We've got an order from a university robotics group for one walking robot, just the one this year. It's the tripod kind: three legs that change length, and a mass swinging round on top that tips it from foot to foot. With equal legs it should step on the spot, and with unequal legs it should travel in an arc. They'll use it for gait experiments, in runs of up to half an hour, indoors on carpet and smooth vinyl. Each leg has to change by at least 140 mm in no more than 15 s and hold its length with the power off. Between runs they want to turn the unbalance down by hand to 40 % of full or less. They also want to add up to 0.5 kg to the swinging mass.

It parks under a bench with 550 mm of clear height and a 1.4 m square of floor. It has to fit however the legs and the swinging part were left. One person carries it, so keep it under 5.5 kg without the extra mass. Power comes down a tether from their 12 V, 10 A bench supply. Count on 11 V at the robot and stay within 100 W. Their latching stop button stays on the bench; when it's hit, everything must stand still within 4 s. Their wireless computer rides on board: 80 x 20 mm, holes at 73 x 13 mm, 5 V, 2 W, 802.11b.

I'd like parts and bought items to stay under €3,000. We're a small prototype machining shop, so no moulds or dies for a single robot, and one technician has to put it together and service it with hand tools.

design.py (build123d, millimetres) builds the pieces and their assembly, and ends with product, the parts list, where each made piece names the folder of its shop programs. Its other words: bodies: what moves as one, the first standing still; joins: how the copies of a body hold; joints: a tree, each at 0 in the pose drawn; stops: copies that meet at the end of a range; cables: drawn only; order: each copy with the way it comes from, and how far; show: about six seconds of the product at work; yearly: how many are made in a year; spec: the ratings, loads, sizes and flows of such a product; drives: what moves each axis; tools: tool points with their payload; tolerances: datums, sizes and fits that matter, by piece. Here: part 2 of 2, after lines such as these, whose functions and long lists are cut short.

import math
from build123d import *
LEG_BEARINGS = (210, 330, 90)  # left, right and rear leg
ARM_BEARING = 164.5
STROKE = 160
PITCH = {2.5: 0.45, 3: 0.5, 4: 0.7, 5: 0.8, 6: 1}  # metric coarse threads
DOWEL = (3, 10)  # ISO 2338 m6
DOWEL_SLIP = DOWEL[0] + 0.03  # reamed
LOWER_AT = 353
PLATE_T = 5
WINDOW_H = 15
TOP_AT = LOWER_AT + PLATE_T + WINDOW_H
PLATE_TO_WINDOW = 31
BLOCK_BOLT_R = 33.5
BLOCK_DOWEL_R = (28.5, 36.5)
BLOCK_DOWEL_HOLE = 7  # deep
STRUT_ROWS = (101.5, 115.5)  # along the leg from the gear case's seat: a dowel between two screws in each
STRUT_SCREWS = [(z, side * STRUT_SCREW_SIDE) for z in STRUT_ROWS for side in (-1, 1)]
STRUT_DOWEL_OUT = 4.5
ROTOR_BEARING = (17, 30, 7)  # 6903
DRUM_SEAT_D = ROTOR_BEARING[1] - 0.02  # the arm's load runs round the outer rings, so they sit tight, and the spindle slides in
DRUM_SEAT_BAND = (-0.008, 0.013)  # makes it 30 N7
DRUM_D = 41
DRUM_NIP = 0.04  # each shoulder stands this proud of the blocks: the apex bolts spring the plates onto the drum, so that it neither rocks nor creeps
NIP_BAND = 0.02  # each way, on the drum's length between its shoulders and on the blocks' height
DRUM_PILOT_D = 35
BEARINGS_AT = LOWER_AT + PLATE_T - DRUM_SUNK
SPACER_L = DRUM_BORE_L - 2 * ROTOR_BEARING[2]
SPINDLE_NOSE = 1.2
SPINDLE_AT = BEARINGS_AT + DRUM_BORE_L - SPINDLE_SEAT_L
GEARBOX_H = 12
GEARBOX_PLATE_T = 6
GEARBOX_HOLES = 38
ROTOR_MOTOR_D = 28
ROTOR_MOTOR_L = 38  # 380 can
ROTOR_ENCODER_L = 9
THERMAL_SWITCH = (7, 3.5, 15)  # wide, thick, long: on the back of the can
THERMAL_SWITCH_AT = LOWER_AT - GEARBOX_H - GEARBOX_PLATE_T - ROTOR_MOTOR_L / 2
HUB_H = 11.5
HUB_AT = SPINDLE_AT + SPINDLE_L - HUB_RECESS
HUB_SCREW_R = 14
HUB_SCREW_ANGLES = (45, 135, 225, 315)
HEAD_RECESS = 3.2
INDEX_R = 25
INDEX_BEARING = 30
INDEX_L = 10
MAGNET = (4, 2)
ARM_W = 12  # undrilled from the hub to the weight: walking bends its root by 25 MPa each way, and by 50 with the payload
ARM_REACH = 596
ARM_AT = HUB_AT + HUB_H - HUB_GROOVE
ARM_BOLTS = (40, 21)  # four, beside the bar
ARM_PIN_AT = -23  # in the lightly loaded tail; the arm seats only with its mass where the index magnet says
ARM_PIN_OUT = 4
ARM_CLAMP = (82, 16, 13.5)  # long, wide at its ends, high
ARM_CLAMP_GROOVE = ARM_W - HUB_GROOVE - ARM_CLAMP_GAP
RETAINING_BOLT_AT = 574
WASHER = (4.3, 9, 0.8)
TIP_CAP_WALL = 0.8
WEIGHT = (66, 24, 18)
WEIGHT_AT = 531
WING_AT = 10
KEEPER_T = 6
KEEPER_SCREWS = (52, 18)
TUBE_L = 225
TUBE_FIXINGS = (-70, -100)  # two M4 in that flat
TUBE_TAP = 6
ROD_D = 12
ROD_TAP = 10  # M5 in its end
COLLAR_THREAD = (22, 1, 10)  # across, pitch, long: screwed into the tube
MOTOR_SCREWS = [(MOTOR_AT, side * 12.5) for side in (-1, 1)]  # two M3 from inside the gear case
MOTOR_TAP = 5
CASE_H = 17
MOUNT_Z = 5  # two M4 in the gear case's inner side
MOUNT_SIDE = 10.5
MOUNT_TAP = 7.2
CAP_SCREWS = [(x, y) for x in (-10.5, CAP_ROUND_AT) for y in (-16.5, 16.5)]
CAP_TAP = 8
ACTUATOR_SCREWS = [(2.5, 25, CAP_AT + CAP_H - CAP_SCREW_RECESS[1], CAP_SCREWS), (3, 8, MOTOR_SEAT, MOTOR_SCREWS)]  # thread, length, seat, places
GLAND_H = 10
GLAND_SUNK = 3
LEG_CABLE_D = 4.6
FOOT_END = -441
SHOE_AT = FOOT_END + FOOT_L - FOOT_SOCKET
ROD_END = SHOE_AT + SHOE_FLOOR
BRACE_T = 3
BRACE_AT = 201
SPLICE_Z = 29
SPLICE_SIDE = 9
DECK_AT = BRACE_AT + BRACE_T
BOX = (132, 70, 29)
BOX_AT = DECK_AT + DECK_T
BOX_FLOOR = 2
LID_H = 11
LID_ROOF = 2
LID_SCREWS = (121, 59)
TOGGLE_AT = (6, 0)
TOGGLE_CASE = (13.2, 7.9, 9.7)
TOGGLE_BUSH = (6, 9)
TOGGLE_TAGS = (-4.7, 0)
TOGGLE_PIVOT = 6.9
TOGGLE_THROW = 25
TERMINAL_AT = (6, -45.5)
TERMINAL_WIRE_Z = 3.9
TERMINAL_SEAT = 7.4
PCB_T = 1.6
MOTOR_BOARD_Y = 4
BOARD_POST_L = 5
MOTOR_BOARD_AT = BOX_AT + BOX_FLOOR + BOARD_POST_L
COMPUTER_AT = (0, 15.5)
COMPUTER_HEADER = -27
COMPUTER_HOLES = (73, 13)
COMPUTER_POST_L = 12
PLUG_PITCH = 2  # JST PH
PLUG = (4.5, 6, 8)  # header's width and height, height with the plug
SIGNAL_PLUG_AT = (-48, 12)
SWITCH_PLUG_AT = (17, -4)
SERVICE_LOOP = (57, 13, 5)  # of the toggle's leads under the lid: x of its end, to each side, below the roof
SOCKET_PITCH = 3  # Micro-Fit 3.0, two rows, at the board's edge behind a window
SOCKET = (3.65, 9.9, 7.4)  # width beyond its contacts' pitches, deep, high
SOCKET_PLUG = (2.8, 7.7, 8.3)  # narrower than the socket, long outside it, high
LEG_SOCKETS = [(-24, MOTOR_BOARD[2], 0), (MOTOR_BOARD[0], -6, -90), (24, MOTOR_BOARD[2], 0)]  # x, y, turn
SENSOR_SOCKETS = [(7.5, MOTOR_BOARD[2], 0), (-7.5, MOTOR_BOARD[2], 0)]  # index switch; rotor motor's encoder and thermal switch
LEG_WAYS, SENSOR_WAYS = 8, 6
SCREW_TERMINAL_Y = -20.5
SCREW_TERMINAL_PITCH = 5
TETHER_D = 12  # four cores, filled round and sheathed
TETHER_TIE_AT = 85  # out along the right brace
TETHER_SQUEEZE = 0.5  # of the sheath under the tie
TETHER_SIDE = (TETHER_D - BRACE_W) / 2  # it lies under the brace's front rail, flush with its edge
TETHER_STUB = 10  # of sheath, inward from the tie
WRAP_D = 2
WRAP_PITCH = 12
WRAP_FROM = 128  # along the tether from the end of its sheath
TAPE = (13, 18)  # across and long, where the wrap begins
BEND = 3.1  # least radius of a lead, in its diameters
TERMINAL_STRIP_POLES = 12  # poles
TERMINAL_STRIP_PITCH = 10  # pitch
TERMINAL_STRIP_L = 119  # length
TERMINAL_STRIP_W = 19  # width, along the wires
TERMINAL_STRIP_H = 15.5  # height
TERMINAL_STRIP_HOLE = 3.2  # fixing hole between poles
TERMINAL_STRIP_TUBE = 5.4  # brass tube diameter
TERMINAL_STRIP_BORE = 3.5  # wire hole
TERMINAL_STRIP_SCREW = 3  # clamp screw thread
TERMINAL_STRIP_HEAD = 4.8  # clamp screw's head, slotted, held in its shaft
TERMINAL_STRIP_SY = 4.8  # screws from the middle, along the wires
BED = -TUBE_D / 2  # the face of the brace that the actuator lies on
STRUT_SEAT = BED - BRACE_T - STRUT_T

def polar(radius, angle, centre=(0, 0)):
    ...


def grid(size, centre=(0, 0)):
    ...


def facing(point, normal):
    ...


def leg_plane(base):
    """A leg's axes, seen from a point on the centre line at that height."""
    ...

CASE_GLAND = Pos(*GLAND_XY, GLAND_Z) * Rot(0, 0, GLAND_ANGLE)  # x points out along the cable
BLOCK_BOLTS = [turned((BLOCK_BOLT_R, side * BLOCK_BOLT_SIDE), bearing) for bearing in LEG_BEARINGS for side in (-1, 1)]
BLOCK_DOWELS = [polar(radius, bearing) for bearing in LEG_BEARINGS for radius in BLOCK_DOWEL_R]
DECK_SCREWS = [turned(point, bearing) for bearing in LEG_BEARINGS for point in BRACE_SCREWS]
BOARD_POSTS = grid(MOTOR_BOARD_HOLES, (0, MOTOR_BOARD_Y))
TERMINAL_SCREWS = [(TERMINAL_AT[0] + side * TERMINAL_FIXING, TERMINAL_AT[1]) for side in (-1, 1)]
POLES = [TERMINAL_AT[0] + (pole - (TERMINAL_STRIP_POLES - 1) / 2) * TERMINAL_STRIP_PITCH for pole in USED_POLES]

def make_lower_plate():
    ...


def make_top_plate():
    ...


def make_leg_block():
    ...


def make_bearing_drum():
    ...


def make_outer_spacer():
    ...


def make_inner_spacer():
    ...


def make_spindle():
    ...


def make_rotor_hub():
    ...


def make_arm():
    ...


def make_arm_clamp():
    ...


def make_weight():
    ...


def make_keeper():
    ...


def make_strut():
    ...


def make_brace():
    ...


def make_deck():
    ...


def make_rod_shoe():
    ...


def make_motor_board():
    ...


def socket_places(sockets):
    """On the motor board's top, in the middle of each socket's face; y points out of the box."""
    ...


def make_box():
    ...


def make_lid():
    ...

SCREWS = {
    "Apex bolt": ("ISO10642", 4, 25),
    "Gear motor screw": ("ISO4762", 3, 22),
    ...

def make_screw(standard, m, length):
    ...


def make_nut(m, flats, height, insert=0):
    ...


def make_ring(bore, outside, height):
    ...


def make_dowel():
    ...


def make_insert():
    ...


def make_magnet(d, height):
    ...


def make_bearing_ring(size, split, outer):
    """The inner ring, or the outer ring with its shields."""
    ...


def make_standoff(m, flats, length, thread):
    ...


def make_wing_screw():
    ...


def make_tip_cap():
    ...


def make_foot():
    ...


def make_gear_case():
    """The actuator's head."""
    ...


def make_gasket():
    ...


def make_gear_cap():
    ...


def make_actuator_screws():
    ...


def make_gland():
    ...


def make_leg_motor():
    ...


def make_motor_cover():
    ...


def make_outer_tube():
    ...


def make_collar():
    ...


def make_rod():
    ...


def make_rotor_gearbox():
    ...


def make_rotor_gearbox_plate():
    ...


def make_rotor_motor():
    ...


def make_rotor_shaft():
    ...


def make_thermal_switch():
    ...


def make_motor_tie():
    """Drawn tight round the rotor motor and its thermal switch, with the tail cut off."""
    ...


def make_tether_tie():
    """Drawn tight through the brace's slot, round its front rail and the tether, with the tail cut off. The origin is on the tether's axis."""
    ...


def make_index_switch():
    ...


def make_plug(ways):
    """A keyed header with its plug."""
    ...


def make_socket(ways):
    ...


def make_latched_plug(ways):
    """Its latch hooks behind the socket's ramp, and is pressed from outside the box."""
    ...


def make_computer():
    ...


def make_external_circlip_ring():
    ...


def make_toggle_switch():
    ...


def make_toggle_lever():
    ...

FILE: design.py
def make_terminal_strip_housing():
    mid = 1.2 + TERMINAL_STRIP_TUBE / 2
    with BuildPart() as housing:
        with BuildSketch():
            Rectangle(TERMINAL_STRIP_L - 2, TERMINAL_STRIP_HOLE + 2.4)  # the web that joins the poles
        extrude(amount=2.5)
        with GridLocations(TERMINAL_STRIP_PITCH, 1, TERMINAL_STRIP_POLES, 1):
            Box(TERMINAL_STRIP_PITCH - 1, TERMINAL_STRIP_W, mid + TERMINAL_STRIP_TUBE / 2 + 0.8, align=(Align.CENTER, Align.CENTER, Align.MIN))
            with Locations((0, -TERMINAL_STRIP_SY), (0, TERMINAL_STRIP_SY)):
                Cylinder(TERMINAL_STRIP_HEAD / 2 + 1.05, TERMINAL_STRIP_H, align=(Align.CENTER, Align.CENTER, Align.MIN))
        with GridLocations(TERMINAL_STRIP_PITCH, 1, TERMINAL_STRIP_POLES - 1, 1):
            Cylinder(TERMINAL_STRIP_HOLE / 2, 3 * TERMINAL_STRIP_H, mode=Mode.SUBTRACT)  # for the fixing screws, whose heads sit between the towers
        with GridLocations(TERMINAL_STRIP_PITCH, 1, TERMINAL_STRIP_POLES, 1):
            with Locations(Location((0, 0, mid), (90, 0, 0))):
                Cylinder(TERMINAL_STRIP_TUBE / 2 + 0.03, TERMINAL_STRIP_W + 1, mode=Mode.SUBTRACT)
            with Locations((0, -TERMINAL_STRIP_SY, mid), (0, TERMINAL_STRIP_SY, mid)):
                Cylinder(TERMINAL_STRIP_SCREW / 2 + 0.5, TERMINAL_STRIP_H, align=(Align.CENTER, Align.CENTER, Align.MIN), mode=Mode.SUBTRACT)
            with Locations((0, -TERMINAL_STRIP_SY, mid + TERMINAL_STRIP_TUBE / 2), (0, TERMINAL_STRIP_SY, mid + TERMINAL_STRIP_TUBE / 2)):
                Cylinder(TERMINAL_STRIP_HEAD / 2 + 0.25, TERMINAL_STRIP_H, align=(Align.CENTER, Align.CENTER, Align.MIN), mode=Mode.SUBTRACT)  # room for the head to come down
    return housing.part


def make_terminal_strip_tubes():
    with BuildPart() as tubes:
        with GridLocations(TERMINAL_STRIP_PITCH, 1, TERMINAL_STRIP_POLES, 1):
            with Locations(Location((0, 0, 1.2 + TERMINAL_STRIP_TUBE / 2), (90, 0, 0))):
                Cylinder(TERMINAL_STRIP_TUBE / 2, TERMINAL_STRIP_W - 4)
                Cylinder(TERMINAL_STRIP_BORE / 2, TERMINAL_STRIP_W, mode=Mode.SUBTRACT)
            with Locations((0, -TERMINAL_STRIP_SY, 1.2 + TERMINAL_STRIP_TUBE / 2), (0, TERMINAL_STRIP_SY, 1.2 + TERMINAL_STRIP_TUBE / 2)):
                Cylinder(TERMINAL_STRIP_SCREW / 2 + 0.03, TERMINAL_STRIP_H, align=(Align.CENTER, Align.CENTER, Align.MIN), mode=Mode.SUBTRACT)
    return tubes.part


def make_terminal_strip_screws():
    tip = 1.2 + TERMINAL_STRIP_TUBE / 2 + TERMINAL_STRIP_BORE / 2
    with BuildPart() as screws:
        with GridLocations(TERMINAL_STRIP_PITCH, 1, TERMINAL_STRIP_POLES, 1):
            with Locations((0, -TERMINAL_STRIP_SY, tip), (0, TERMINAL_STRIP_SY, tip)):
                Cylinder(TERMINAL_STRIP_SCREW / 2, TERMINAL_STRIP_H - 1.5 - tip, align=(Align.CENTER, Align.CENTER, Align.MIN))
            with Locations((0, -TERMINAL_STRIP_SY, TERMINAL_STRIP_H - 1.5), (0, TERMINAL_STRIP_SY, TERMINAL_STRIP_H - 1.5)):
                Cylinder(TERMINAL_STRIP_HEAD / 2, 0.7 * TERMINAL_STRIP_SCREW, align=(Align.CENTER, Align.CENTER, Align.MAX))
                Box(TERMINAL_STRIP_HEAD + 1, 0.8, 1.8, mode=Mode.SUBTRACT)
    return screws.part


# Where things go

LEGS = [Rot(0, 0, bearing) * leg_plane(0).location for bearing in LEG_BEARINGS]
ROTOR = Rot(0, 0, ARM_BEARING)
ON_ARM = ROTOR * Pos(0, 0, ARM_AT)
FLIP = Rot(180, 0, 0)
LID_TOP = BOX_AT + BOX[2] + LID_H
TOGGLE = Pos(*TOGGLE_AT, LID_TOP - LID_ROOF)
ON_MOTOR_BOARD = Pos(0, MOTOR_BOARD_Y, MOTOR_BOARD_AT + PCB_T)
LEG_SOCKET_PLACES, SENSOR_SOCKET_PLACES = ([ON_MOTOR_BOARD * place for place in socket_places(sockets)] for sockets in (LEG_SOCKETS, SENSOR_SOCKETS))
ON_TETHER = Rot(0, 0, LEG_BEARINGS[1]) * Pos(TETHER_TIE_AT, TETHER_SIDE, BRACE_AT - TETHER_D / 2 + TETHER_SQUEEZE)  # x runs out along the tether
ROTOR_BEARINGS = [Pos(0, 0, BEARINGS_AT + z) for z in (0, ROTOR_BEARING[2] + SPACER_L)]


def on_legs(part, *places):
    return [leg * place * part for leg in LEGS for place in places or [Location()]]


def level(points, z):
    return [Pos(x, y, z) for x, y in points]


def sides(x, side, z, way=1):
    return [facing((x, sign * side, z), (way, 0, 0)) for sign in (-1, 1)]


if __name__ == "__main__":
    screw = {name: make_screw(*size) for name, size in SCREWS.items()}
    block, brace, dowel, magnet = make_leg_block(), make_brace(), make_dowel(), make_magnet(*MAGNET)
    washer, insert, small_nut = make_ring(*WASHER), make_insert(), make_nut(2.5, 5, 2)
    rotor_outer, rotor_inner = (make_bearing_ring(ROTOR_BEARING, 21.2, outer) for outer in (True, False))
    board_post, computer_post = make_standoff(3, 5.5, BOARD_POST_L, 4.2), make_standoff(2.5, 5, COMPUTER_POST_L, 5)
    leg_socket, leg_plug = make_socket(LEG_WAYS), make_latched_plug(LEG_WAYS)
    sensor_socket, sensor_plug = make_socket(SENSOR_WAYS), make_latched_plug(SENSOR_WAYS)
    computer_posts = grid(COMPUTER_HOLES, COMPUTER_AT)
    assembly = Compound(children=[
        Pos(0, 0, LOWER_AT) * make_lower_plate(),  # Lower plate-1
        Pos(0, 0, TOP_AT) * make_top_plate(),  # Top plate-1
        *[Rot(0, 0, bearing) * Pos(0, 0, LOWER_AT + PLATE_T) * block for bearing in LEG_BEARINGS],  # Leg block
        *[place * dowel for place in level(BLOCK_DOWELS, LOWER_AT)],  # Block dowel
        *[place * screw["Apex bolt"] for place in level(BLOCK_BOLTS, TOP_AT + PLATE_T)],  # Apex bolt
        Pos(0, 0, LOWER_AT + PLATE_T) * make_bearing_drum(),  # Bearing drum-1
        Pos(0, 0, BEARINGS_AT + ROTOR_BEARING[2]) * make_outer_spacer(),  # Outer spacer-1
        Pos(0, 0, BEARINGS_AT + ROTOR_BEARING[2]) * make_inner_spacer(),  # Inner spacer-1
        *[place * rotor_outer for place in ROTOR_BEARINGS],  # Rotor bearing outer ring
        *[place * rotor_inner for place in ROTOR_BEARINGS],  # Rotor bearing inner ring
        ROTOR * Pos(0, 0, SPINDLE_AT) * make_spindle(),  # Spindle-1
        ROTOR * Pos(0, 0, SPINDLE_AT + SPINDLE_NOSE + 0.1) * make_external_circlip_ring(),  # Spindle circlip-1
        Pos(0, 0, LOWER_AT) * make_rotor_gearbox(),  # Rotor gearbox-1
        Pos(0, 0, LOWER_AT) * make_rotor_gearbox_plate(),  # Rotor gearbox plate-1
        Pos(0, 0, LOWER_AT) * make_rotor_motor(),  # Rotor motor-1
        ROTOR * Pos(0, 0, LOWER_AT) * make_rotor_shaft(),  # Rotor gearbox shaft-1
        Pos(0, 0, THERMAL_SWITCH_AT) * make_thermal_switch(),  # Thermal switch-1
        Pos(0, 0, THERMAL_SWITCH_AT) * make_motor_tie(),  # Motor tie-1
        *[place * FLIP * screw["Gear motor screw"] for place in level(grid((GEARBOX_HOLES, GEARBOX_HOLES)), LOWER_AT - GEARBOX_H - GEARBOX_PLATE_T)],  # Gear motor screw
        Pos(*polar(INDEX_R, INDEX_BEARING), TOP_AT + PLATE_T) * make_index_switch(),  # Index switch-1
        Pos(*polar(INDEX_R, INDEX_BEARING), TOP_AT) * FLIP * make_nut(4, 7, 2.2),  # Index lock nut-1
        ROTOR * Pos(0, 0, HUB_AT) * make_rotor_hub(),  # Rotor hub-1
        ROTOR * Pos(0, INDEX_R, HUB_AT) * magnet,  # Index magnet-1
        *[ROTOR * Pos(*polar(HUB_SCREW_R, angle), HUB_AT + HUB_H - HEAD_RECESS) * screw["Hub screw"] for angle in HUB_SCREW_ANGLES],  # Hub screw
        ON_ARM * make_arm(),  # Arm-1
        ON_ARM * Pos(ARM_PIN_AT, 0, -ARM_PIN_OUT) * dowel,  # Arm pin-1
        ON_ARM * Pos(0, 0, ARM_W - ARM_CLAMP_GROOVE) * make_arm_clamp(),  # Arm clamp-1
        *[ON_ARM * place * screw["Arm bolt"] for place in level(grid(ARM_BOLTS), ARM_W - ARM_CLAMP_GROOVE + ARM_CLAMP[2])],  # Arm bolt
        ON_ARM * Pos(WEIGHT_AT, 0, 0) * make_weight(),  # Weight-1
        ON_ARM * Pos(WEIGHT_AT, 0, -KEEPER_T) * make_keeper(),  # Keeper-1
        *[ON_ARM * place * FLIP * screw["Keeper screw"] for place in level(grid(KEEPER_SCREWS, (WEIGHT_AT, 0)), -KEEPER_T)],  # Keeper screw
        ON_ARM * Pos(WEIGHT_AT + WING_AT, 0, ARM_W + 10) * make_wing_screw(),  # Wing screw-1
        ON_ARM * Pos(RETAINING_BOLT_AT, 0, ARM_W + WASHER[2]) * screw["Retaining bolt"],  # Retaining bolt-1
        *[ON_ARM * Pos(RETAINING_BOLT_AT, 0, z) * washer for z in (ARM_W, -WASHER[2])],  # Retaining washer
        ON_ARM * Pos(RETAINING_BOLT_AT, 0, -WASHER[2]) * FLIP * make_nut(4, 7, 3.2, 1.8),  # Retaining nut-1
        ON_ARM * Pos(ARM_REACH + 2 * TIP_CAP_WALL, 0, ARM_W / 2) * Rot(0, 90, 0) * make_tip_cap(),  # Tip cap-1
        *on_legs(make_strut(), Plane((BED - BRACE_T, 0, 0), x_dir=(0, 0, 1), z_dir=(-1, 0, 0)).location),  # Strut
        *on_legs(dowel, *[facing((STRUT_SEAT + STRUT_DOWEL_OUT, 0, z), (-1, 0, 0)) for z in STRUT_ROWS]),  # Strut dowel
        *on_legs(screw["Strut screw"], *[facing((BED - BRACE_T, y, z), (1, 0, 0)) for z, y in STRUT_SCREWS]),  # Strut screw
        *[Rot(0, 0, bearing) * Pos(0, 0, BRACE_AT) * brace for bearing in LEG_BEARINGS],  # Brace
        *on_legs(screw["Splice screw"], *sides(BED, SPLICE_SIDE, SPLICE_Z)),  # Splice screw
        *on_legs(screw["Mount screw"], *sides(STRUT_SEAT, MOUNT_SIDE, MOUNT_Z, -1)),  # Mount screw
        *on_legs(screw["Tube screw"], *[facing((BED - BRACE_T, 0, z), (-1, 0, 0)) for z in TUBE_FIXINGS]),  # Tube screw
        *on_legs(make_gear_case()),  # Gear case
        *on_legs(make_gasket()),  # Gasket
        *on_legs(make_gear_cap()),  # Gear cap
        *on_legs(make_actuator_screws()),  # Actuator screws
        *on_legs(make_gland()),  # Case gland
        *on_legs(make_leg_motor()),  # Leg motor
        *on_legs(make_motor_cover()),  # Motor cover
        *on_legs(make_outer_tube()),  # Outer tube
        *on_legs(make_collar()),  # Collar
        *on_legs(make_rod()),  # Rod
        *on_legs(make_rod_shoe(), Pos(0, 0, SHOE_AT)),  # Rod shoe
        *on_legs(screw["Shoe screw"], Pos(0, 0, SHOE_AT) * FLIP),  # Shoe screw
        *on_legs(make_foot(), Pos(0, 0, FOOT_END)),  # Foot
        Pos(0, 0, DECK_AT) * make_deck(),  # Deck-1
        *[place * FLIP * screw["Deck screw"] for place in level(DECK_SCREWS, BRACE_AT)],  # Deck screw
        Pos(0, 0, BOX_AT) * make_box(),  # Box-1
        *[place * insert for place in level(grid(LID_SCREWS), BOX_AT + BOX[2])],  # Lid insert
        *[place * board_post for place in level(BOARD_POSTS, BOX_AT + BOX_FLOOR)],  # Motor board post
        Pos(0, MOTOR_BOARD_Y, MOTOR_BOARD_AT) * make_motor_board(),  # Motor board-1
        *[place * screw["Motor board screw"] for place in level(BOARD_POSTS, MOTOR_BOARD_AT + PCB_T)],  # Motor board screw
        *[place * leg_socket for place in LEG_SOCKET_PLACES],  # Leg socket
        *[place * leg_plug for place in LEG_SOCKET_PLACES],  # Leg plug
        *[place * sensor_socket for place in SENSOR_SOCKET_PLACES],  # Sensor socket
        *[place * sensor_plug for place in SENSOR_SOCKET_PLACES],  # Sensor plug
        ON_MOTOR_BOARD * Pos(SIGNAL_PLUG_AT) * make_plug(4),  # Signal plug-1
        ON_MOTOR_BOARD * Pos(SWITCH_PLUG_AT) * make_plug(2),  # Switch plug-1
        *[ON_MOTOR_BOARD * place * computer_post for place in level(computer_posts, 0)],  # Computer post
        *[ON_MOTOR_BOARD * place * FLIP * small_nut for place in level(computer_posts, -PCB_T)],  # Computer post nut
        ON_MOTOR_BOARD * Pos(*COMPUTER_AT, COMPUTER_POST_L) * make_computer(),  # Computer-1
        *[ON_MOTOR_BOARD * place * screw["Computer screw"] for place in level(computer_posts, COMPUTER_POST_L + PCB_T)],  # Computer screw
        Pos(0, 0, BOX_AT + BOX[2]) * make_lid(),  # Lid-1
        *[place * screw["Lid screw"] for place in level(grid(LID_SCREWS), LID_TOP)],  # Lid screw
        TOGGLE * make_toggle_switch(),  # Toggle switch-1
        TOGGLE * make_toggle_lever(),  # Toggle lever-1
        TOGGLE * Pos(0, 0, LID_ROOF) * make_nut(6, 8, 2),  # Toggle nut-1
        Pos(*TERMINAL_AT, BOX_AT) * make_terminal_strip_housing(),  # Terminal strip housing-1
        Pos(*TERMINAL_AT, BOX_AT) * make_terminal_strip_tubes(),  # Terminal strip tubes-1
        Pos(*TERMINAL_AT, BOX_AT) * make_terminal_strip_screws(),  # Terminal strip screws-1
        *[place * screw["Strip fixing screw"] for place in level(TERMINAL_SCREWS, BOX_AT + TERMINAL_SEAT)],  # Strip fixing screw
        ON_TETHER * make_tether_tie(),  # Tether tie-1
    ])


# The product

LEG_NUMBERS = (1, 2, 3)
LEG_SPEED = 13  # mm/s under load
ROTOR_RPM = 169  # of the gear motor at its rated torque
ROTOR_TORQUE = 0.82  # N m, rated
WALK_SPEED = 750  # degrees a second: 125 rpm. The feet step from 118 rpm, and the controller keeps the rotor under 130, since the robot hops from about 135.
BEAT = 1.8  # seconds
X, Y, Z = (1, 0, 0), (0, 1, 0), (0, 0, 1)
ABOVE, BELOW = Z, (0, 0, -1)
ALUMINIUM = "aluminium 6061-T6"
ROTOR_DRIVE = f"flat spur gear motor 58 x 58, 380 can, 12 V, 90:1, {ROTOR_RPM} rpm at {ROTOR_TORQUE} N m and 2.4 A, 198 rpm unloaded, Hall encoder"
LEG_DRIVE = f"electric linear actuator 12 V, 200 N, {LEG_SPEED} mm/s, 1.5 A, stroke {STROKE}, side motor, self-locking screw, guided rod {ROD_D} mm, end switches, 10 k potentiometer, five-core cable"
ACTUATOR_PARTS = ("Gear case", "Gasket", "Gear cap", "Actuator screws", "Case gland", "Leg motor", "Motor cover", "Outer tube", "Collar", "Rod")
TERMINAL_NAME = "terminal strip, 12 poles, 4 mm2, 450 V, 32 A"
TOGGLE_NAME = "miniature toggle switch, 6 mm bush, single pole on-off, 3 A 30 V DC"


def point_of(place, point):
    return [round(v, 3) for v in (place * Pos(point)).position]


def way_of(place, way):
    return [round(v, 6) for v in (place * Pos(way)).position - place.position]


def copies(name, count):
    return [f"{name}-{k + 1}" for k in range(count)]


def of_leg(name, leg, count=1):
    return copies(name, leg * count)[-count:]


def thread(male, d, start, end, pitch=None, at=(0, 0)):
    return {"male": male, "d": d, "pitch": pitch or PITCH[d], "from": [*at, start], "to": [*at, end]}


def in_sole(y, z, depth):
    """An M4 hole in the actuator's underside."""
    return {"male": False, "d": 4, "pitch": PITCH[4], "from": [BED, y, z], "to": [BED + depth, y, z]}


def at_collar(male):
    d, pitch, length = COLLAR_THREAD
    return thread(male, d, -TUBE_L, length - TUBE_L, pitch)


def made(name, material, finish, **more):
    return {name: {"folder": name.lower().replace(" ", "_"), "material": material, "finish": finish, **more}}


def bought(name, what, material, finish, grams, **more):
    return {name: {"bought": what, "material": material, "finish": finish, "grams": grams, **more}}


def standoff(name, m, length, depth, grams):
    threads = [thread(True, m, 0, -6), thread(False, m, length, length - depth)]
    return bought(name, f"male-female hexagon standoff M{m} x {length} + 6, brass", "brass", "brass", grams, threads=threads)


def plug(name, ways):
    return bought(name, f"JST PH {ways}-way keyed connector, top entry, header with plug, 2 A", "PA6", "white plastic", 0.2 * ways)


def latched(name, ways):
    return {
        **bought(f"{name} socket", f"Micro-Fit 3.0 right-angle header, {ways} ways in two rows, keyed, 5 A", "PA6", "black plastic", 0.2 * ways),
        **bought(f"{name} plug", f"Micro-Fit 3.0 latching plug, {ways} ways in two rows, keyed, 5 A", "PA6", "black plastic", 0.2 * ways),
    }


CLAMP_SCREWS = [((pole - (TERMINAL_STRIP_POLES - 1) / 2) * TERMINAL_STRIP_PITCH, side * TERMINAL_STRIP_SY) for pole in range(TERMINAL_STRIP_POLES) for side in (-1, 1)]
PIECES = {
    **made("Lower plate", ALUMINIUM, "aluminium"),
    **made("Top plate", ALUMINIUM, "aluminium"),
    **made("Leg block", ALUMINIUM, "aluminium"),
    **made("Bearing drum", ALUMINIUM, "#18181a anodised aluminium"),
    **made("Outer spacer", ALUMINIUM, "aluminium"),
    **made("Inner spacer", ALUMINIUM, "aluminium"),
    **made("Spindle", "steel C45", "steel"),
    **made("Rotor hub", ALUMINIUM, "aluminium"),
    **made("Arm", ALUMINIUM, "aluminium"),
    **made("Arm clamp", ALUMINIUM, "aluminium"),
    **made("Weight", "mild steel S235", "zinc steel"),
    **made("Keeper", "mild steel S235", "zinc steel"),
    **made("Strut", ALUMINIUM, "aluminium"),
    **made("Brace", "aluminium 5052-H32", "aluminium"),
    **made("Deck", ALUMINIUM, "aluminium"),
    **made("Rod shoe", ALUMINIUM, "aluminium"),
    **made("Motor board", "FR4", "green"),
    **made("Box", "PA12", "#1c1f3a plastic"),
    **made("Lid", "PA12", "#272b4c plastic"),
    **{name: {"bought": f"{standard} M{m}x{length}"} for name, (standard, m, length) in SCREWS.items()},
    **{f"Rotor bearing {ring} ring": {"bought": "BEARING 6903"} for ring in ("outer", "inner")},
    "Index magnet": {"bought": "MAGNET {}x{}".format(*MAGNET)},  # south pole outward

    **{name: {"bought": "ISO2338 {}x{}".format(*DOWEL)} for name in ("Block dowel", "Strut dowel", "Arm pin")},
    "Retaining washer": {"bought": "ISO7089 M4"},
    "Retaining nut": {"bought": "ISO10511 M4"},
    "Index lock nut": {"bought": "ISO4035 M4"},
    "Computer post nut": {"bought": "ISO4032 M2.5"},
    "Lid insert": {"bought": "INSERT M3x6"},
    **bought("Spindle circlip", "shaft circlip DIN 471 17 x 1, groove 16.2 x 1.1", "spring steel", "blackened spring steel", 0.8, flexible=True),
    **bought("Rotor gearbox", ROTOR_DRIVE, "steel and PA6", "black plastic", 85),
    **bought("Rotor gearbox plate", ROTOR_DRIVE, "zinc", "grey paint", 60),
    **bought("Rotor motor", ROTOR_DRIVE, "steel", "#4a4a40 paint", 95),
    **bought("Rotor gearbox shaft", ROTOR_DRIVE, "steel", "steel", 6),
    **bought("Thermal switch", "bimetal thermal protector 15 x 7 x 3.5, insulated case, opens at 80 C, 24 V 2 A, with leads", "PBT-GF30", "black plastic", 1),
    **bought("Motor tie", "cable tie 2.5 x 160, heat-stabilised nylon, 80 N, 105 C", "PA6", "black plastic", 0.4, flexible=True),
    **bought("Index switch", "Hall switch M4 x 10, 5 V, open collector, with lead", "brass", "nickel plated", 1, threads=[thread(True, 4, 0, -INDEX_L)]),
    **bought("Wing screw", "wing screw M6 x 10, DIN 316", "steel", "blackened steel", 13, threads=[thread(True, 6, 0, -10)]),
    **bought("Tip cap", f"soft end cap for bar {ARM_W} x {ARM_W}", "TPE", "black rubber", 0.9),
    **bought("Gear case", LEG_DRIVE, "aluminium and steel", "aluminium", 135,  # with gears and bearings
             threads=[in_sole(side * MOUNT_SIDE, MOUNT_Z, MOUNT_TAP) for side in (-1, 1)] + [thread(False, 2.5, CASE_H, CASE_H - CAP_TAP, at=point) for point in CAP_SCREWS]),
    **bought("Gasket", LEG_DRIVE, "rubber NBR", "black rubber", 1),
    **bought("Gear cap", LEG_DRIVE, "aluminium", "aluminium", 50),
    **bought("Actuator screws", LEG_DRIVE, "steel", "blackened steel", 6, threads=[thread(True, m, seat, seat - length, at=point) for m, length, seat, points in ACTUATOR_SCREWS for point in points]),
    **bought("Case gland", LEG_DRIVE, "TPE", "black rubber", 0.5),
    **bought("Leg motor", LEG_DRIVE, "steel", "#e4e4dc paint", 165, threads=[thread(False, 3, 0, -MOTOR_TAP, at=point) for point in MOTOR_SCREWS]),
    **bought("Motor cover", LEG_DRIVE, "PA6", "#9a9a94 plastic", 15),
    **bought("Outer tube", LEG_DRIVE, "aluminium 6063-T6", "aluminium", 200, threads=[at_collar(False), *[in_sole(0, z, TUBE_TAP) for z in TUBE_FIXINGS]]),  # with the lead screw
    **bought("Collar", LEG_DRIVE, "acetal (POM)", "black plastic", 10, threads=[at_collar(True)]),
    **bought("Rod", LEG_DRIVE, "alloy steel 42CrMo4", "nickel plated", 110, threads=[thread(False, 5, ROD_END, ROD_END + ROD_TAP)]),  # a tube with its nut and end plug
    **bought("Tether tie", "cable tie 4.8 x 200, nylon, 220 N", "PA6", "white plastic", 0.6, flexible=True),
    **bought("Foot", "non-slip rubber ferrule for 16 mm tube, 22 x 25, white", "rubber NR", "#f2f2ee rubber", 7),
    **standoff("Motor board post", 3, BOARD_POST_L, 4.2, 1.2),
    **standoff("Computer post", 2.5, COMPUTER_POST_L, 5, 2.2),
    **latched("Leg", LEG_WAYS),
    **latched("Sensor", SENSOR_WAYS),
    **plug("Signal plug", 4),
    **plug("Switch plug", 2),
    **bought("Computer", "single-board computer 80 x 20 with 802.11b wireless, 5 V 2 W", "FR4", "green plastic", 12),
    **bought("Toggle switch", TOGGLE_NAME, "brass", "nickel plated", 3.2, threads=[thread(True, TOGGLE_BUSH[0], 0.5, TOGGLE_BUSH[1], 0.75)]),
    **bought("Toggle lever", TOGGLE_NAME, "brass", "chrome", 0.9),
    **bought("Toggle nut", "bush nut M6 x 0.75, 8 across flats", "brass", "nickel plated", 0.4, threads=[thread(False, TOGGLE_BUSH[0], 0, 2, 0.75)]),
    **bought("Terminal strip housing", TERMINAL_NAME, "PA6", "#eeeed8 plastic", 18.1),
    **bought("Terminal strip tubes", TERMINAL_NAME, "brass", "brass", 20.3, threads=[thread(False, 3, 5.65, 6.275, at=point) for point in CLAMP_SCREWS]),
    **bought("Terminal strip screws", TERMINAL_NAME, "zinc steel", "zinc steel", 7.8, threads=[thread(True, 3, 5.65, 11.9, at=point) for point in CLAMP_SCREWS]),
}

BODIES = {
    "frame": ["Lower plate-1"],
    "rotor": ["Spindle-1", "Inner spacer-1", "Spindle circlip-1", "Rotor gearbox shaft-1", "Rotor hub-1", "Index magnet-1", "Arm-1", "Arm pin-1", "Arm clamp-1", "Retaining bolt-1", "Retaining nut-1", "Tip cap-1"]
    + copies("Rotor bearing inner ring", 2) + copies("Hub screw", 4) + copies("Arm bolt", 4) + copies("Retaining washer", 2),
    "weight": ["Weight-1", "Keeper-1"] + copies("Keeper screw", 4),
    "wing screw": ["Wing screw-1"],
    "toggle lever": ["Toggle lever-1"],
}
JOINS = [["Index magnet-1", "Rotor hub-1", "glue"], ["Tip cap-1", "Arm-1", "press"], ["Arm pin-1", "Arm-1", "press"], ["Spindle circlip-1", "Spindle-1", "snap"]]
JOINS += [["Motor tie-1", held, "tie"] for held in ("Rotor motor-1", "Thermal switch-1")]  # the switch lies in heat-sink paste
JOINS += [["Tether tie-1", "Brace-2", "tie"]]
JOINS += [[insert, "Box-1", "press"] for insert in copies("Lid insert", 4)]  # knurled and melted in
JOINS += [[dowel, "Lower plate-1", "press"] for dowel in copies("Block dowel", 6)]
JOINS += [[ring, "Bearing drum-1", "press"] for ring in copies("Rotor bearing outer ring", 2)]  # pushed home by the outer ring, with the drum warmed to 80 C
SOCKETS, LATCHED_PLUGS = (copies(f"Leg {part}", 3) + copies(f"Sensor {part}", 2) for part in ("socket", "plug"))
JOINS += [[plug, socket, "snap"] for plug, socket in zip(LATCHED_PLUGS, SOCKETS)]
JOINS += [[header, "Motor board-1", "solder"] for header in SOCKETS + ["Signal plug-1", "Switch plug-1"]]  # of the JST connectors only the header is soldered, and its plug pulls off
JOINTS = [{"name": "rotor", "type": "hinge", "on": "frame", "moves": "rotor", "at": [0, 0, TOP_AT], "axis": Z}]
# The rotor has no holding brake: it is stopped by its own motor, through the brake resistor. Walking asks up to 0.55 N m rms of it, and 0.75 with the payload.
DRIVES = [{"joint": "rotor", "by": ["Rotor gearbox-1", "Rotor gearbox shaft-1"], "rated": ROTOR_TORQUE, "peak": 1.2, "speed": 6 * ROTOR_RPM, "brake": False}]
for n, leg in zip(LEG_NUMBERS, LEGS):
    BODIES[f"rod {n}"] = [f"{name}-{n}" for name in ("Rod", "Rod shoe", "Shoe screw", "Foot")]
    JOINS += [[dowel, f"Leg block-{n}", "press"] for dowel in of_leg("Strut dowel", n, 2)] + [[f"Foot-{n}", f"Rod shoe-{n}", "press"]]
    JOINS += [[f"Motor cover-{n}", f"Leg motor-{n}", "press"]]  # by the actuator's maker
    # The actuator's own switches end its stroke, and its screw holds any length without power.
    JOINTS.append({"name": f"leg {n}", "type": "slide", "on": "frame", "moves": f"rod {n}", "at": point_of(leg, (0, 0, -TUBE_L)), "axis": way_of(leg, BELOW), "range": [-STROKE, 0]})
    DRIVES.append({"joint": f"leg {n}", "by": [f"Outer tube-{n}", f"Rod-{n}"], "rated": 200, "peak": 280, "speed": LEG_SPEED, "brake": False})
WEIGHT_STOPS = ((ARM_CLAMP[0] + WEIGHT[0]) / 2 - WEIGHT_AT, "Arm clamp-1"), (RETAINING_BOLT_AT - (WASHER[1] + WEIGHT[0]) / 2 - WEIGHT_AT, "Retaining washer-1")
JOINTS += [
    {"name": "weight setting", "type": "slide", "on": "rotor", "moves": "weight", "at": point_of(ON_ARM, (WEIGHT_AT, 0, ARM_W / 2)), "axis": way_of(ROTOR, X), "range": [at for at, _ in WEIGHT_STOPS],
     "after": {"wing screw": 360}, "holds_by": ["Wing screw-1", "Arm-1"]},
    {"name": "wing screw", "type": "screw", "on": "weight", "moves": "wing screw", "at": point_of(ON_ARM, (WEIGHT_AT + WING_AT, 0, ARM_W)), "axis": Z, "pitch": PITCH[6], "range": [0, 7 * 360], "comes_out": True},
]
STOPS = [{"joint": "weight setting", "at": at, "between": ["Weight-1", stop]} for at, stop in WEIGHT_STOPS]
JOINTS.append({"name": "enable switch", "type": "hinge", "on": "frame", "moves": "toggle lever", "at": point_of(TOGGLE, (0, 0, TOGGLE_PIVOT)), "axis": Y, "range": [0, TOGGLE_THROW], "holds_by": ["Toggle switch-1", "Toggle lever-1"]})


def put(names, way=None, travel=20, place=Location()):
    step = {"put": [names] if isinstance(names, str) else names}
    return {**step, "from": way_of(place, way), "travel": travel} if way else step


def group(name, *steps):
    return {"group": name, "steps": list(steps)}


def bearing_rings(k):
    return [f"Rotor bearing {ring} ring-{k}" for ring in ("outer", "inner")]


def leg_steps(n, leg):
    def fit(name, way, travel=20, count=1):
        return put(of_leg(name, n, count), way, travel, leg)

    actuator = group(f"actuator {n}", put([f"{name}-{n}" for name in ACTUATOR_PARTS]), fit("Rod shoe", BELOW), fit("Shoe screw", BELOW, 15), fit("Foot", BELOW, 25))
    return [
        group(f"leg {n}", put(f"Brace-{n}"), fit("Strut", (-1, 0, 0), 10), fit("Splice screw", X, 12, 2), actuator, put(f"@actuator {n}", X, 20, leg),
              fit("Mount screw", (-1, 0, 0), 20, 2), fit("Tube screw", (-1, 0, 0), 10, 2)),  # the tube screws are driven through the brace's slot
        fit("Strut dowel", X, 10, 2),
        put(f"@leg {n}", X, 20, leg),
        fit("Strut screw", X, 15, 4),
    ]


ORDER = [
    put("Lower plate-1"),
    put(copies("Block dowel", 6), ABOVE, 10),
    group("drum", put("Bearing drum-1"), put(bearing_rings(2), BELOW, 25), put(["Outer spacer-1", "Inner spacer-1"], BELOW), put(bearing_rings(1), BELOW)),
    put("@drum", ABOVE),
    put(copies("Leg block", 3), ABOVE, 30),
    group("top", put("Top plate-1"), group("index", put("Index switch-1"), put("Index lock nut-1", ABOVE, 10)), put("@index", BELOW, 15)),
    put("@top", ABOVE),
    put(copies("Apex bolt", 6), ABOVE, 30),
    put("Spindle-1", ABOVE, 30),
    put("Spindle circlip-1", BELOW, 15),
    put(["Rotor gearbox-1", "Rotor gearbox plate-1", "Rotor motor-1", "Rotor gearbox shaft-1"], BELOW, 25),
    put(copies("Gear motor screw", 4), BELOW, 25),
    put("Thermal switch-1", Y, 10),
    {"put": ["Motor tie-1"], "in_place": "tied"},
    group("hub", put("Rotor hub-1"), put("Index magnet-1", BELOW, 10)),
    put("@hub", ABOVE),
    put(copies("Hub screw", 4), ABOVE, 15),
    *[step for n, leg in zip(LEG_NUMBERS, LEGS) for step in leg_steps(n, leg)],
    group(
        "deck",
        put("Deck-1"),
        group("box", put("Box-1"), put(copies("Lid insert", 4), ABOVE, 10)),
        put("@box", ABOVE),
        put(copies("Motor board post", 4), ABOVE, 40),
        group("controller", put("Motor board-1"), put(SOCKETS + ["Signal plug-1", "Switch plug-1"], ABOVE, 10), put(copies("Computer post", 4), ABOVE, 10),
              put(copies("Computer post nut", 4), BELOW, 10), put("Computer-1", ABOVE, 10), put(copies("Computer screw", 4), ABOVE, 10)),
        put("@controller", ABOVE, 35),
        put(copies("Motor board screw", 4), ABOVE, 30),
        put([f"Terminal strip {part}-1" for part in ("housing", "tubes", "screws")], ABOVE),
        put(copies("Strip fixing screw", 2), ABOVE, 25),
        group("lid", put("Lid-1"), {"put": ["Toggle switch-1", "Toggle lever-1"], "path": [[0, 0, -9.3], [2.6, 0, -12]]}, {"put": ["Toggle nut-1"], "path": [[0, 0, 7.3], [-2.6, 0, 12]]}),
        put("@lid", ABOVE, 60),  # with its plug already in; the leads fold into their loop
        put(copies("Lid screw", 4), ABOVE),
    ),
    {"put": ["@deck"], "path": [[0, 0, 2], [0, -200, 0]]},
    put(copies("Deck screw", 9), BELOW, 12),
    *[put(plug, Y, 15, place) for plug, place in zip(LATCHED_PLUGS, LEG_SOCKET_PLACES + SENSOR_SOCKET_PLACES)],  # from outside: the lid stays shut
    {"put": ["Tether tie-1"], "in_place": "tied"},
    group("arm", put("Arm-1"), put("Arm pin-1", BELOW, 10), put("Weight-1", ABOVE), put("Keeper-1", BELOW, 10), put(copies("Keeper screw", 4), BELOW, 12), put("Wing screw-1", ABOVE, 15), put("Retaining washer-1", ABOVE, 10),
          put("Retaining bolt-1", ABOVE, 25), put("Retaining washer-2", BELOW, 12), put("Retaining nut-1", BELOW, 12), put("Tip cap-1", X, 20, ROTOR)),
    put("@arm", ABOVE),
    put("Arm clamp-1", ABOVE, 10),
    put(copies("Arm bolt", 4), ABOVE, 30),
]


def station(place, point, way):
    return ["frame", point_of(place, point), way_of(place, Vector(way).normalized())]


def cable(d, finish, *stations, place=Location()):
    return {"d": d, "finish": finish, "through": [s if s[0] == "frame" else station(place, *s) for s in stations]}


def dressed(d, finish, *points, place=Location()):
    """A lead that runs straight from corner to corner, and round each at its least radius."""
    points = [Vector(point) for point in points]
    ways = [(end - start).normalized() for start, end in zip(points, points[1:])]
    stations = [(points[0], ways[0])]
    for corner, arriving, leaving in zip(points[1:], ways, ways[1:]):
        setback = BEND * d * math.tan(math.radians(arriving.get_angle(leaving) / 2))
        stations += [(corner - arriving * setback, arriving), (corner + leaving * setback, leaving)]
    return cable(d, finish, *stations, (points[-1], ways[-1]), place=place)


def hanging(start, way, loop, socket):
    """Stations of a free cable, up to the back of its plug on the box."""
    end = point_of(socket, (0, SOCKET_PLUG[1], SOCKET[2] / 2))
    run = Edge.make_spline([Vector(point) for point in (start, *loop, end)], tangents=[Vector(way), Vector(way_of(socket, (0, -1, 0)))], scale=False)
    return [(run @ (k / 16), run % (k / 16)) for k in range(17)]


LEG_CABLE_LOOPS = [
    [(-180, -45, 341), (-191, -31, 317), (-171, -9, 272), (-132, 12, 240), (-86, 44, 226), (-55, 66, 223), (-31, 61, 222.5)],
    [(137, -131, 343), (153, -138, 316), (141, -123, 277), (116, -88, 248), (97, -48, 228), (89, -14, 221)],
    [(50, 169, 342), (64, 159, 318), (81, 124, 281), (79, 97, 249), (55, 81, 229), (30, 65, 223)],
]
TETHER_RUN = [(115, -92, 193), (155, -117, 185), (181, -129, 159), (187, -138, 104), (183, -157, 48), (188, -200, 10), (206, -246, 7.5), (234, -302, 7.5), (290, -390, 7.5)]
WIRE_Z = BOX_AT + TERMINAL_WIRE_Z
TERMINAL_FRONT, TERMINAL_BACK = (TERMINAL_AT[1] + side * (TERMINAL_STRIP_W / 2 - 2) for side in (-1, 1))
PLUG_TOP = MOTOR_BOARD_AT + PCB_T + PLUG[2]
MOTOR_TAIL = LOWER_AT - GEARBOX_H - GEARBOX_PLATE_T - ROTOR_MOTOR_L - ROTOR_ENCODER_L
CORE_COLOURS = ("red plastic", "black plastic", "white plastic", "white plastic", "black plastic", "#7a1c24 plastic")


def into_plug(point):
    return point[0], point[1] + MOTOR_BOARD_Y, PLUG_TOP


def tether():
    """The bundle, the spiral wrap that is wound round it, and the tape over the wrap's end."""
    clipped = [point_of(ON_TETHER, (x, 0, 0)) for x in (-TETHER_STUB, 0, TETHER_STUB)]
    run, wrap = Edge.make_spline([Vector(point) for point in clipped + TETHER_RUN]), []
    for k in range(int(4 * (run.length - WRAP_FROM) / WRAP_PITCH)):
        share = (WRAP_FROM + k * WRAP_PITCH / 4) / run.length
        turn = Plane(run @ share, x_dir=(run % share).cross(Vector(1, 1, 0)), z_dir=run % share).location * Rot(0, 0, 90 * k)
        wrap.append(station(turn, (TETHER_D / 2 - 0.1, 0, 0), (0, math.pi * TETHER_D, WRAP_PITCH)))
    bundle = [(point, way_of(ON_TETHER, X)) for point in clipped[::2]] + [(run @ (k / 20), run % (k / 20)) for k in range(2, 21)]
    tape = [(run @ (at / run.length), run % (at / run.length)) for at in (WRAP_FROM - TAPE[1], WRAP_FROM)]
    return [cable(TETHER_D, "#2b2f5c rubber", *bundle), cable(WRAP_D, "#15151c plastic", *wrap), cable(TAPE[0], "#15151c plastic", *tape)]


# Rails: 12 V, 10 A from the bench supply through tether, terminal strip and the reverse-polarity transistor Q2; behind it fuse F1 (5 A) and relay K1 to the leg bridges,
# fuse F3 (4 A) to the rotor bridge, and fuse F2 (1.5 A) to the stop loop and to converter U5, which gives 5 V, 1 A.
# Stop: the latching button on the bench (tether cores 3 and 4), the toggle switch, the rotor motor's thermal switch and the controller's transistor lie in series with K1's coil. When any of them opens, or the supply fails,
# one pole of K1 cuts the legs' rail; the other takes the rotor motor off its bridge and lays it on the 2.2 ohm brake resistor, which stops the arm from top speed in under 3 s.
# The controller sees the loop open, and holds K1 off until it is told to start again.
# Rotor motor: gate driver U4 and the bridge of Q3 to Q6, chopped at 3.5 A by the shunt R4, by two 0.5 mm2 leads over the terminal strip.
# Its encoder and the index switch: 5 V and controller inputs, by their own leads to sockets in the rear wall. The controller holds the speed by the encoder, and drops K1 if either shows over 135 rpm.
# The controller reads U4's current and fault outputs; it slows the rotor above 2.4 A rms over 10 s, and drops K1 on a fault. The thermal switch's two leads share the encoder's plug.
# Leg actuators: bridges U1 to U3, 1.9 A peak each, by two cores of the actuator's own cable (0.35 mm2), which is cut to length and given a plug. Its end switches cut the motor inside it.
# Their potentiometers: 5 V and the controller's analogue inputs, by the other three cores. Computer: 5 V and a 3.3 V serial line, by a four-core lead. There are no holding brakes and no fans.
CABLES = tether()
for k, (x, colour) in enumerate(zip(POLES, CORE_COLOURS)):
    inward = (-1) ** k * (TERMINAL_STRIP_PITCH - SCREW_TERMINAL_PITCH) / 2
    CABLES.append(cable(1.7, colour, ((x, TERMINAL_BACK, WIRE_Z), Y), ((x, -BOX[1] / 2 + 1.5, WIRE_Z), Y), ((x + inward, MOTOR_BOARD_Y + SCREW_TERMINAL_Y - 3, MOTOR_BOARD_AT + PCB_T + 2.5), Y)))
    if k < 4:  # each core is tucked back under the deck in a loop, with 30 mm of slack or more
        sheath, way = Vector(point_of(ON_TETHER, (-TETHER_STUB, *polar(2.5, 45 - 90 * k)))), Vector(way_of(ON_TETHER, X))
        bight = sheath + way * (x - sheath.X) / way.X
        CABLES.append(dressed(2.2, colour, (x, TERMINAL_FRONT, WIRE_Z), (x, TERMINAL_FRONT - 9, WIRE_Z), (x, TERMINAL_FRONT - 9, bight.Z), bight, sheath))
    else:
        apart = 2 * (5 - k)
        CABLES.append(cable(1.6, colour, ((7 + apart, 6, MOTOR_TAIL), BELOW), ((20 + apart, 6 + apart, LID_TOP + 6), (0.7, -0.5, -0.5)), ((52 + apart, -25 + apart, LID_TOP + 4.5), (0.8, -0.5, 0)),
                            ((75 + apart, -42, LID_TOP - 14), (0.1, -0.5, -1)), ((60, -64 - apart, WIRE_Z + 2), (-1, -0.2, -0.2)), ((x, TERMINAL_FRONT, WIRE_Z), Y)))
for leg, loop, socket in zip(LEGS, LEG_CABLE_LOOPS, LEG_SOCKET_PLACES):
    gland = leg * CASE_GLAND
    CABLES += [cable(LEG_CABLE_D, "black rubber", station(gland, (-GLAND_SUNK, 0, 0), X), *hanging(point_of(gland, (GLAND_H, 0, 0)), way_of(gland, X), loop, socket))]
INDEX_LEAD = [(*polar(radius, INDEX_BEARING), z) for radius, z in ((INDEX_R, TOP_AT + PLATE_T - INDEX_L), (PLATE_TO_WINDOW, LOWER_AT + PLATE_T + 3), (39, LOWER_AT - 8))]
HEADER_TOP = (COMPUTER_AT[0] + COMPUTER_HEADER, COMPUTER_AT[1] + MOTOR_BOARD_Y, MOTOR_BOARD_AT + 2 * PCB_T + COMPUTER_POST_L + 4)
TAG_Z = LID_TOP - LID_ROOF - TOGGLE_CASE[2] - 3
CABLES += [
    cable(1.4, "black plastic", (INDEX_LEAD[0], BELOW), (INDEX_LEAD[1], (*polar(1, INDEX_BEARING), -0.3)), *hanging(INDEX_LEAD[2], BELOW, [(32, 32, 290), (16, 52, 245), (9, 54, 228)], SENSOR_SOCKET_PLACES[0])),
    cable(1.6, "black plastic", *hanging((2, 9, MOTOR_TAIL), BELOW, [(0, 22, 264), (-4, 45, 250), (-6, 54, 230)], SENSOR_SOCKET_PLACES[1])),
    *[cable(1, "black plastic", *hanging((x, (ROTOR_MOTOR_D + THERMAL_SWITCH[1]) / 2, THERMAL_SWITCH_AT - THERMAL_SWITCH[2] / 2), BELOW, [(x, 26, 268), (x - 4, 48, 252), (x - 6.5, 56, 230)], SENSOR_SOCKET_PLACES[1] * Pos(x, 0)))
      for x in (-SOCKET_PITCH / 2, SOCKET_PITCH / 2)],
    dressed(1.8, "grey plastic", HEADER_TOP, (*HEADER_TOP[:2], HEADER_TOP[2] + 6), (*into_plug(SIGNAL_PLUG_AT)[:2], HEADER_TOP[2] + 6), into_plug(SIGNAL_PLUG_AT)),  # four cores as one
]
for x, side in zip(TOGGLE_TAGS, (-1, 1)):  # about 150 mm long: they are plugged in and pulled with the lid lying beside the box
    contact = into_plug((SWITCH_PLUG_AT[0] + side * PLUG_PITCH / 2, SWITCH_PLUG_AT[1]))
    tag, end, half, z = TOGGLE_AT[0] + x, SERVICE_LOOP[0] - side, SERVICE_LOOP[1] - side, LID_TOP - LID_ROOF - SERVICE_LOOP[2]
    CABLES.append(dressed(1, "white plastic", (tag, TOGGLE_AT[1] - 1, TAG_Z), (tag, -half, TAG_Z), (contact[0], -half, z), (end, -half, z), (end, half, z), (contact[0], half, z), (*contact[:2], z), contact))

DRUM_SHOULDER_R = (DRUM_PILOT_D + DRUM_D) / 4
TOLERANCES = {
    "Bearing drum": {"features": [{"at": [DRUM_SEAT_D / 2, 0, WINDOW_H / 2], "size": DRUM_SEAT_BAND}, {"at": [DRUM_SHOULDER_R, 0, WINDOW_H + DRUM_NIP], "place": NIP_BAND}]},
    "Leg block": {"datums": [[BLOCK_BOLT_R, 0, 0], *[[radius, DOWEL_SLIP / 2, BLOCK_DOWEL_HOLE / 2] for radius in BLOCK_DOWEL_R]], "features": [{"at": [BLOCK_BOLT_R, 0, WINDOW_H], "place": NIP_BAND}]},
}

product = {
    "name": "Tripod parallel manipulator with rod",
    "yearly": 1,
    "pieces": PIECES,
    "bodies": BODIES,
    "joins": JOINS,
    "joints": JOINTS,
    "stops": STOPS,
    "drives": DRIVES,
    "tolerances": TOLERANCES,
    # It carries no tool: the payload is further mass, screwed under the keeper. With it the robot walks at 66 rpm, and the controller slows the rotor toward 60 as a leg comes in, and toward 50 as a second one does.
    "tools": [{"on": "Keeper-1", "at": point_of(ON_ARM, (WEIGHT_AT, 0, -KEEPER_T)), "payload_kg": 0.5}],
    "cables": CABLES,
    "order": ORDER,
    "show": [
        {"move": {"rotor": WALK_SPEED * BEAT * k, **{f"leg {n}": -LEG_SPEED * BEAT * beats for n, beats in zip(LEG_NUMBERS, drawn_in)}}, "seconds": BEAT, "steady": True}
        for k, drawn_in in enumerate(((1, 1, 0), (2, 0, 0), (3, 0, 1), (4, 0, 0)), 1)
    ],
    "spec": {"grams": 4400, "volts": 12, "watts": 100},
}
